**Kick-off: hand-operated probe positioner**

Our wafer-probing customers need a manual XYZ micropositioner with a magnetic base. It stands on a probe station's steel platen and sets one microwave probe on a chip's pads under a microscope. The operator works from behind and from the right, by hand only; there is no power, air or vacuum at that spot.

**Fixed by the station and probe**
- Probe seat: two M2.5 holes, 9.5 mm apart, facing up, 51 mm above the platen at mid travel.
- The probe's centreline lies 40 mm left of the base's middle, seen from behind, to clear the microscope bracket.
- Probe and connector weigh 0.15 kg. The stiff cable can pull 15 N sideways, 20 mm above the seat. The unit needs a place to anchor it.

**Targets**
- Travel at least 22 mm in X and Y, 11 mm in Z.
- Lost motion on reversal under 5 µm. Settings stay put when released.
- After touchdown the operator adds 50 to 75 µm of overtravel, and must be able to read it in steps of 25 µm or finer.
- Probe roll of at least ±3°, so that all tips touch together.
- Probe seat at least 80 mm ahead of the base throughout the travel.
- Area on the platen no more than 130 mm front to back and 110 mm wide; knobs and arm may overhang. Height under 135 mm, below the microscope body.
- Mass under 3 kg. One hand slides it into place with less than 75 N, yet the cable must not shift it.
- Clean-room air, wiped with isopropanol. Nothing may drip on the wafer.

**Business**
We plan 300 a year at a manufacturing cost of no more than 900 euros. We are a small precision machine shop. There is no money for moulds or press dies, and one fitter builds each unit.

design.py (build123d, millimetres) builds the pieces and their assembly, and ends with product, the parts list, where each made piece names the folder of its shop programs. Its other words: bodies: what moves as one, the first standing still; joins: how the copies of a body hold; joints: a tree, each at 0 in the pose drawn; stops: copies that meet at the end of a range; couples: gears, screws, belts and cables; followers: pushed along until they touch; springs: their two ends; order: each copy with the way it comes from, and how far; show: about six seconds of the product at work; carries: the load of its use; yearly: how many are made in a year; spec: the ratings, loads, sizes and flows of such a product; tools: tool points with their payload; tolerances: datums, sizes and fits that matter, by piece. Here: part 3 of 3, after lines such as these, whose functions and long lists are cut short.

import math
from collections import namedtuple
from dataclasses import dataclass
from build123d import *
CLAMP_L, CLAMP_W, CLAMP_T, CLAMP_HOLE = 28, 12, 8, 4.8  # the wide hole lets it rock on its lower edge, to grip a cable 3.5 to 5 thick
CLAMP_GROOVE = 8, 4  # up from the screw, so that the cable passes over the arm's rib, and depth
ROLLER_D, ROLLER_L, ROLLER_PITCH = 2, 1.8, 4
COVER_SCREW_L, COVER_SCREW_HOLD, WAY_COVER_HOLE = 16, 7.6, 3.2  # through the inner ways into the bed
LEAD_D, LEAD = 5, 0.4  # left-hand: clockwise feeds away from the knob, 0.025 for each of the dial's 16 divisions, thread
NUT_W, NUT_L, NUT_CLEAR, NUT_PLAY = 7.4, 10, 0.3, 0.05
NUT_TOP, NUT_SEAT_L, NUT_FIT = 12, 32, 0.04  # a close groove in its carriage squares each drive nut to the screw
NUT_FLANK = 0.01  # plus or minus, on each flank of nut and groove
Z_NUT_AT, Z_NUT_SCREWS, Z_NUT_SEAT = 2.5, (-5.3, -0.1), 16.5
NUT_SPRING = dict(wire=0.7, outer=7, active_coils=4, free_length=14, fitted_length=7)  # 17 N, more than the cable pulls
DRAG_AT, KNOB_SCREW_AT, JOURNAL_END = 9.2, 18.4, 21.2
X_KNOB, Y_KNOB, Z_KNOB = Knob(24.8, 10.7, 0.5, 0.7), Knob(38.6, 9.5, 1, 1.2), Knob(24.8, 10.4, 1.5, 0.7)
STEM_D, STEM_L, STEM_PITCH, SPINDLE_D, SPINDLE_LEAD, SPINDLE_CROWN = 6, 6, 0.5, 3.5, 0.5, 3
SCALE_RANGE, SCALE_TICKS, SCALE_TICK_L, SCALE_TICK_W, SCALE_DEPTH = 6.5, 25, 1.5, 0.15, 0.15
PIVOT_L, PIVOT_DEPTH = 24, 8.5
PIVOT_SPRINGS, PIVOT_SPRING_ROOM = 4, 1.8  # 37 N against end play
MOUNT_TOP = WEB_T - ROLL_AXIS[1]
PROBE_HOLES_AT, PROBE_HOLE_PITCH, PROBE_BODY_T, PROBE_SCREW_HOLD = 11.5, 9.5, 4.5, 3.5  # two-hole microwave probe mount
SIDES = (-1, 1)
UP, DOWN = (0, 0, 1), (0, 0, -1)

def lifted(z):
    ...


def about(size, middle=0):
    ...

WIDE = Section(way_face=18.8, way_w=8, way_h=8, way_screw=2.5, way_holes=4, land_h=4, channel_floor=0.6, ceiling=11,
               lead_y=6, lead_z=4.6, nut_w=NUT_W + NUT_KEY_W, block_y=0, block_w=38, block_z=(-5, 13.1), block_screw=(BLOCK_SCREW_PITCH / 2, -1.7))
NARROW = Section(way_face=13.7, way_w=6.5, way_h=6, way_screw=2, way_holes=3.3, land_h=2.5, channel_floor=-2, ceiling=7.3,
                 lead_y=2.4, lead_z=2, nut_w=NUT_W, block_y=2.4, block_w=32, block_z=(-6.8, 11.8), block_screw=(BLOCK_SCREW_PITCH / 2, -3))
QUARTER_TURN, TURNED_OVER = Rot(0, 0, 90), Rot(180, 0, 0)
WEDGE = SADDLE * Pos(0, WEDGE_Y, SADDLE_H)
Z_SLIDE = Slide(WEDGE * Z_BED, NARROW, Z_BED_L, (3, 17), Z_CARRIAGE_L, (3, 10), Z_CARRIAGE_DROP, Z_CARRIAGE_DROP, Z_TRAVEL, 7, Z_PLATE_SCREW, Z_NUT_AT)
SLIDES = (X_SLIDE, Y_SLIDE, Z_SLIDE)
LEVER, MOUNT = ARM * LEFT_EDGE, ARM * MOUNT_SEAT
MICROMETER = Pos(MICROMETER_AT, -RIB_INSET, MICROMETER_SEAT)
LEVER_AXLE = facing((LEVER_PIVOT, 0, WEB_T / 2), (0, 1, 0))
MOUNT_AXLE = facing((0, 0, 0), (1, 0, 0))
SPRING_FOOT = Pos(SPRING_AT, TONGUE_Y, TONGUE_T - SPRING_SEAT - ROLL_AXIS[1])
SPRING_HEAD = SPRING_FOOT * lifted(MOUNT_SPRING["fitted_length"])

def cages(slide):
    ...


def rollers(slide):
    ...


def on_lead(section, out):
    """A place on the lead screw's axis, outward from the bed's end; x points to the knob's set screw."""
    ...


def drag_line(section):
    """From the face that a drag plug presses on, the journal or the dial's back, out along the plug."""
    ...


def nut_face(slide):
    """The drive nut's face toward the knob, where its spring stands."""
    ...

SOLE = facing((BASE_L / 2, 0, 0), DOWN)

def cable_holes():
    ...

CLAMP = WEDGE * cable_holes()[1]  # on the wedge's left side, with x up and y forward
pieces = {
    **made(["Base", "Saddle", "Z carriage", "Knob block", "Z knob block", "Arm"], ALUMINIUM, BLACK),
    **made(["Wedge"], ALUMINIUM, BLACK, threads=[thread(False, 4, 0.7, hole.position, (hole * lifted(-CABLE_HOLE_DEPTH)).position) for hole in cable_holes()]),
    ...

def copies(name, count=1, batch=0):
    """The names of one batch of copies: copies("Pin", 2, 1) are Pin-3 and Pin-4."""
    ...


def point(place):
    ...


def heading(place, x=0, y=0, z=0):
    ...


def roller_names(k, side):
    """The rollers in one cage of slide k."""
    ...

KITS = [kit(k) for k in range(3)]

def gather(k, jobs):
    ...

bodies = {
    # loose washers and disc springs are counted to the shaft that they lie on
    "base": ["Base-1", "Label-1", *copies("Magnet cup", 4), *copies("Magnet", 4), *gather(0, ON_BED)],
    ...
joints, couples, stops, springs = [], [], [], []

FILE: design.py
for k, (axis, slide, bed, carriage) in enumerate(zip("xyz", SLIDES, ("base", "saddle", "wedge"), ("saddle", "wedge", "arm"))):
    along, parts = heading(slide.frame, x=1), KITS[k]
    second_nut, spring_end = f"{axis} backlash nut", nut_face(slide) * lifted(NUT_SPRING["fitted_length"])
    joints += [
        {"name": f"{axis} axis", "type": "slide", "on": bed, "moves": carriage, "at": point(slide.carriage * lifted(slide.section.vee_z)), "axis": along, "range": slide.range},
        {"name": f"{axis} knob", "type": "hinge", "on": bed, "moves": f"{axis} knob", "at": point(slide.frame * on_lead(slide.section, DRAG_AT)), "axis": along,
         "range": [round(360 * end / LEAD) for end in slide.range], "holds_by": parts["plug"] + parts["knob" if slide is Z_SLIDE else "lead"]},
        {"name": second_nut, "type": "slide", "on": bed, "moves": second_nut, "at": point(spring_end), "axis": along, "range": slide.range},
    ]
    couples += [
        {"follows": f"{axis} axis", "drive": f"{axis} knob", "ratio": LEAD / 360, "left": True, "between": parts["nut"] + parts["lead"]},
        {"follows": second_nut, "drive": f"{axis} knob", "ratio": LEAD / 360, "left": True, "between": parts["backlash"] + parts["lead"]},
    ]
    springs.append({"copy": parts["spring"][0], "from": [carriage, point(nut_face(slide))], "to": [second_nut, point(spring_end)]})
    for side, place in enumerate(cages(slide)):  # the rollers carry their cage half as far as the carriage goes
        strip, wheel, first = f"{axis} cage {side + 1}", f"{axis} roller {side + 1}", slide.frame * place * rollers(slide)[0]
        joints += [
            {"name": strip, "type": "slide", "on": bed, "moves": strip, "at": point(slide.frame * place), "axis": along, "range": [end / 2 for end in slide.range]},
            {"name": wheel, "type": "hinge", "on": strip, "moves": wheel, "at": point(first), "axis": heading(first, z=SIDES[side])},
        ]
        couples += [
            {"follows": strip, "drive": f"{axis} axis", "ratio": 0.5, "between": [*bodies[wheel], parts["inner"][side]], "friction": True, "planet": True},
            {"follows": wheel, "drive": f"{axis} axis", "ratio": math.degrees(1 / ROLLER_D), "between": [*bodies[wheel], parts["outer"][side]], "friction": True, "planet": True},
        ]
    stops += [{"joint": f"{axis} axis", "at": end, "between": meeting} for end, meeting in zip(slide.range, (parts["backlash"] + parts["lead"], parts["nut"] + parts["stop_ring"]))]

# The micrometer's own travel limits the roll to 3.6 degrees each way
MICROMETER_TURN = round(180 * SCALE_RANGE / SPINDLE_LEAD)
LEVER_SWING, ROLL_SWING = 3, 3.8

joints += [
    {"name": "micrometer", "type": "screw", "on": "arm", "moves": "thimble", "at": point(LEVER * MICROMETER), "axis": list(DOWN), "pitch": SPINDLE_LEAD, "range": [-MICROMETER_TURN, MICROMETER_TURN]},
    {"name": "lever", "type": "hinge", "on": "arm", "moves": "lever", "at": point(LEVER * LEVER_AXLE * lifted(PIVOT_L / 2)), "axis": heading(LEVER, y=-1), "range": [-LEVER_SWING, LEVER_SWING]},
    {"name": "roll", "type": "hinge", "on": "arm", "moves": "mount", "at": point(MOUNT * MOUNT_AXLE * lifted(PIVOT_L / 2)), "axis": [1, 0, 0], "range": [-ROLL_SWING, ROLL_SWING]},
]


def put(names, way=None, travel=30):
    return {"put": names, "from": list(way), "travel": travel} if way else {"put": names}


def ways_of(k):
    """Directions of slide k: toward its knob, toward its far end, up from its bed, down."""
    frame = SLIDES[k].frame
    return heading(frame, x=-1), heading(frame, x=1), heading(frame, z=1), heading(frame, z=-1)


def dress_bed(k):
    parts, (near, far, up, down) = KITS[k], ways_of(k)
    steps = [put(parts["inner"], up), put(parts["inner_screws"], up)]
    return steps + ([put(parts["covers"][:1], up), put(parts["cover_screws"][:2], up)] if parts["covers"] else [])


def dress_carriage(k):
    """The fixed way is tightened against its shoulder; the other stays snug until the slide is preloaded."""
    parts, (near, far, up, down) = KITS[k], ways_of(k)
    return [put(parts["outer"] + parts["nut"], down), put(parts["outer_screws"] + parts["nut_screws"], down if k < 2 else up)]


def close_slide(k):
    """Cages, preload and end plates of a slide whose carriage is on.

    The Z gib is pushed in by a finger until the play is gone, and its jack screw is run down to the floor. The jack is then let out
    an eighth of a turn, 0.006 at the rollers, and the preload screw locks the gib on it with 0.1 N m.
    The preloaded way's screws are then tightened in full: X and Y to 0.7 N m through the bed's key holes, Z to 1.2 N m from the front.
    """
    parts, slide, (near, far, up, down) = KITS[k], SLIDES[k], ways_of(k)
    steps = [put([strip, *roller_names(k, side)], near, slide.bed_l) for side, strip in enumerate(parts["cages"])]
    if slide is Z_SLIDE:
        steps += [put([name], near, 50) for name in parts["preload"]]
    else:
        under_overhang = [heading(slide.frame, z=COVER_SCREW_L + 1), heading(slide.frame, x=40)]
        steps += [put(parts["preload"], heading(slide.frame, y=1)), put(parts["plates"][1:], far, 40), put(parts["plate_screws"][2:], far),
                  put(parts["covers"][1:], far, 40), {"put": parts["cover_screws"][2:], "path": under_overhang}]
    return steps + [put(parts["plates"][:1], up), put(parts["plate_screws"][:2], near)]


def fit_drive(k):
    """The backlash nut is run on until the screw's tip stands out by the spring's fitted length; the screw then carries both in, onto the key.

    The block is tightened with the carriage wound up to it, so that its bush centres on the nut.
    """
    parts, slide, (near, far, up, down) = KITS[k], SLIDES[k], ways_of(k)
    screw, block, behind_plug = f"nutted {parts['lead'][0]}", f"bushed {parts['block'][0]}", slide.frame * drag_line(slide.section)
    inside = [*parts["disc_springs"], parts["washers"][0], parts["ptfe"][0]]
    outside = [parts["ptfe"][1], parts["washers"][1], *parts["circlip"], *parts["knob"]]
    if slide is Z_SLIDE:  # its drag screw is set flush once, and spring and plug drop in from above
        drag_aside, drag = [put(parts["drag"], far)], [put(parts["drag_spring"], near), put(parts["plug"], near)]
    else:
        drag_aside, drag = [], [put(parts[job], heading(behind_plug, z=1)) for job in ("plug", "drag_spring", "drag")]
    return [
        {"group": screw, "steps": [put(parts["lead"]), *[put([name], far, 90) for name in gather(k, "block_plate backlash spring")]]},
        put(["@" + screw], near, 90), *[put([name], near) for name in inside],
        {"group": block, "steps": [put(parts["block"]), put(parts["bush"], near), *drag_aside]},
        put(["@" + block], near), put(parts["block_screws"], near), *drag, *[put([name], near) for name in outside],
        put(parts["knob_screw"], heading(slide.frame * on_lead(slide.section, 0), x=1), 20), put(parts["disc"], near),
        *[put(parts[job], far, 50) for job in ("stop_ring", "stop_screw", "end_plate", "end_screws") if parts[job]]]


def close_pivot(k, way):
    """Bore and ends of the bush have a film of clean-room grease. The screw is tightened on the pin's end with 0.6 N m."""
    return [put([name], way) for name in copies("Pivot disc spring", PIVOT_SPRINGS, k) + copies("Pivot screw", 1, k)]


FORWARD, LEFTWARD = (1, 0, 0), heading(LEVER, y=1)
order = [
    put(["Base-1"]), *dress_bed(0),
    {"group": "cross slide", "steps": [
        put(["Saddle-1"]), *dress_bed(1),
        {"group": "wedge", "steps": [
            put(["Wedge-1"]), *dress_bed(2),
            {"group": "z carriage", "steps": [
                put(["Z carriage-1"]), put(copies("Arm pin", 2), FORWARD), *dress_carriage(2), put(KITS[2]["plates"][1:], DOWN), put(KITS[2]["plate_screws"][2:], DOWN)]},
            put(["@z carriage"], UP, 70), *close_slide(2), *fit_drive(2), *dress_carriage(1)]},
        put(["@wedge"], (0, 1, 0), 110), *close_slide(1), *fit_drive(1), *dress_carriage(0)]},
    put(["@cross slide"], FORWARD, 120), *close_slide(0), *fit_drive(0),
    {"group": "arm", "steps": [
        put(["Arm-1"]), put(["Pivot pin-1"], LEFTWARD), put(["Pivot set screw-1"], UP), put(["Mount spring-1"], DOWN),
        {"group": "mount", "steps": [put(["Probe mount-1"]), put(["Pivot bush-2"], (-1, 0, 0))]},
        # a clamp over tongue and web holds the mount level until the lever's foot is on; a shouldered punch presses its pin to depth, through the bush
        put(["Pivot washer-2"], FORWARD), put(["@mount"], DOWN), put(["Pivot pin-2"], FORWARD), *close_pivot(1, FORWARD),
        put(["Mount screw-1", "Probe screw-1", "Blanking screw-1"], UP), put(["Micrometer sleeve-1", "Micrometer thimble-1"], UP, 40),
        {"group": "lever", "steps": [put(["Lever-1"]), put(["Pivot bush-1", "Nose pin-1"], heading(LEVER, y=-1))]},
        put(["Pivot washer-1"], LEFTWARD), put(["@lever"], LEFTWARD), *close_pivot(0, LEFTWARD),
        {"group": "foot", "steps": [put(["Lever foot-1"]), put(["Dowel pin-1"], UP)]},
        put(["@foot"], DOWN), put(["Foot screw-1"], LEFTWARD)]},
    put(["@arm"], FORWARD), put(copies("Arm screw", 4), FORWARD),
    put(["Cable clamp-1"], (0, 1, 0)), put(["Clamp screw-1"], (0, 1, 0)),
    put(copies("Magnet cup", 4), DOWN), put(copies("Magnet", 4), DOWN), put(["Label-1"], (-1, 0, 0)),
]


def nut_flanks(section, fit=0, at=Location()):
    """The two faces of a drive nut, or of its groove, that square it to the screw."""
    z = (section.ceiling + NUT_TOP) / 2
    faces = [Pos(x, 0, z) for x in about(NUT_L + fit)] if section is WIDE else [Pos(Z_NUT_AT, y, z) for y in about(NUT_W + fit, section.nut_y)]
    return {"features": [{"at": point(at * face), "place": NUT_FLANK} for face in faces]}


CABLE_PULL, FINGERS = 15, 40  # newtons: a stiff coaxial cable, and two fingers' full force at a knob's rim; both are estimates
CONNECTOR_H = 20  # the cable pulls at the probe's connector, this far over the seat; an estimate
PROBE_SEAT, CONNECTOR = (point(MOUNT * Pos(PROBE_HOLES_AT, 0, MOUNT_TOP + z)) for z in (0, CONNECTOR_H))
product = {
    "name": "Magnetic base probe micropositioner",
    "yearly": 300,
    "pieces": pieces,
    "bodies": bodies,
    "joins": [
        ["Label-1", "Base-1", "glue"],
        *[[cup, "Base-1", "glue"] for cup in copies("Magnet cup", 4)],
        *[[magnet, cup, "glue"] for magnet, cup in zip(copies("Magnet", 4), copies("Magnet cup", 4))],
        *[[*parts["bush"], *parts["block"], "press"] for parts in KITS],
        *[[*parts["disc"], *parts["knob"], "glue"] for parts in KITS],
        *[[pin, "Z carriage-1", "press"] for pin in copies("Arm pin", 2)],
        ["Dowel pin-1", "Lever foot-1", "press"],
        ["Nose pin-1", "Lever-1", "press"],
        *[[pin, "Arm-1", "press"] for pin in copies("Pivot pin", 2)],
        ["Pivot bush-1", "Lever-1", "press"],
        ["Pivot bush-2", "Probe mount-1", "press"],
    ],
    "joints": joints,
    "couples": couples,
    "stops": stops,
    "followers": [
        {"joint": "lever", "between": ["Dowel pin-1", "Micrometer thimble-1"], "toward": -1},
        {"joint": "roll", "between": ["Mount screw-1", "Nose pin-1"], "toward": -1},
    ],
    "springs": [*springs, {"copy": "Mount spring-1", "from": ["mount", point(MOUNT * SPRING_FOOT)], "to": ["arm", point(MOUNT * SPRING_HEAD)]}],
    "tools": [{"on": "Probe mount-1", "at": PROBE_SEAT, "payload_kg": 0.15}],
    "carries": [{"on": ["Probe mount-1"], "newtons": 1.5}],
    "order": order,
    "tolerances": {
        "Saddle": nut_flanks(WIDE, NUT_FIT), "Wedge": nut_flanks(WIDE, NUT_FIT, QUARTER_TURN), "Drive nut": nut_flanks(WIDE),
        "Z carriage": nut_flanks(NARROW, NUT_FIT), "Z drive nut": nut_flanks(NARROW),
    },
    "show": [
        {"move": {"z knob": -5000}, "seconds": 1.2},
        {"move": {"x knob": -10800, "y knob": 14400}, "seconds": 1.6},
        {"move": {"x knob": 9000, "y knob": -3600}, "seconds": 1.6},
        {"move": {"micrometer": 1800}, "seconds": 0.6},
        {"move": {"micrometer": -720}, "seconds": 0.6},
        {"move": {"z knob": 5000}, "seconds": 1.4},
    ],
    "spec": {
        "grams": 2500,
        "size": [252, 152, 119],
        "range_c": [15, 35],
        "work": [
            *[{"drive": f"{axis} knob", "by": "finger", "out": f"{axis} axis", "travel": slide.travel, "newtons": CABLE_PULL} for axis, slide in zip("xyz", SLIDES)],
            {"drive": "micrometer", "by": "finger", "out": "roll", "travel": 7.1, "newtons": round(CABLE_PULL * (MOUNT_TOP + CONNECTOR_H))},
        ],
        "loads": [
            *[{"on": "Probe mount-1", "newtons": CABLE_PULL, "way": [0, side, 0], "at": CONNECTOR} for side in SIDES],
            *[{"joint": f"{axis} knob", "newton_metres": round(FINGERS * k.d / 2000, 2)} for axis, k in zip("xyz", (X_KNOB, Y_KNOB, Z_KNOB))],
        ],
        "mates": [
            ["Base-1", "steel platen", point(SOLE), list(DOWN)],
            ["Probe mount-1", f"holes {PROBE_HOLE_PITCH}", PROBE_SEAT, list(UP)],
            ["Cable clamp-1", "coaxial cable", point(CLAMP * Pos(CLAMP_GROOVE[0], CLAMP_W / 2, CLAMP_GROOVE[1])), list(FORWARD)],
            *[["Wedge-1", "M4", point(WEDGE * hole), heading(WEDGE * hole, z=1)] for hole in cable_holes()[:1]],  # the spare hole
        ],
    },
}
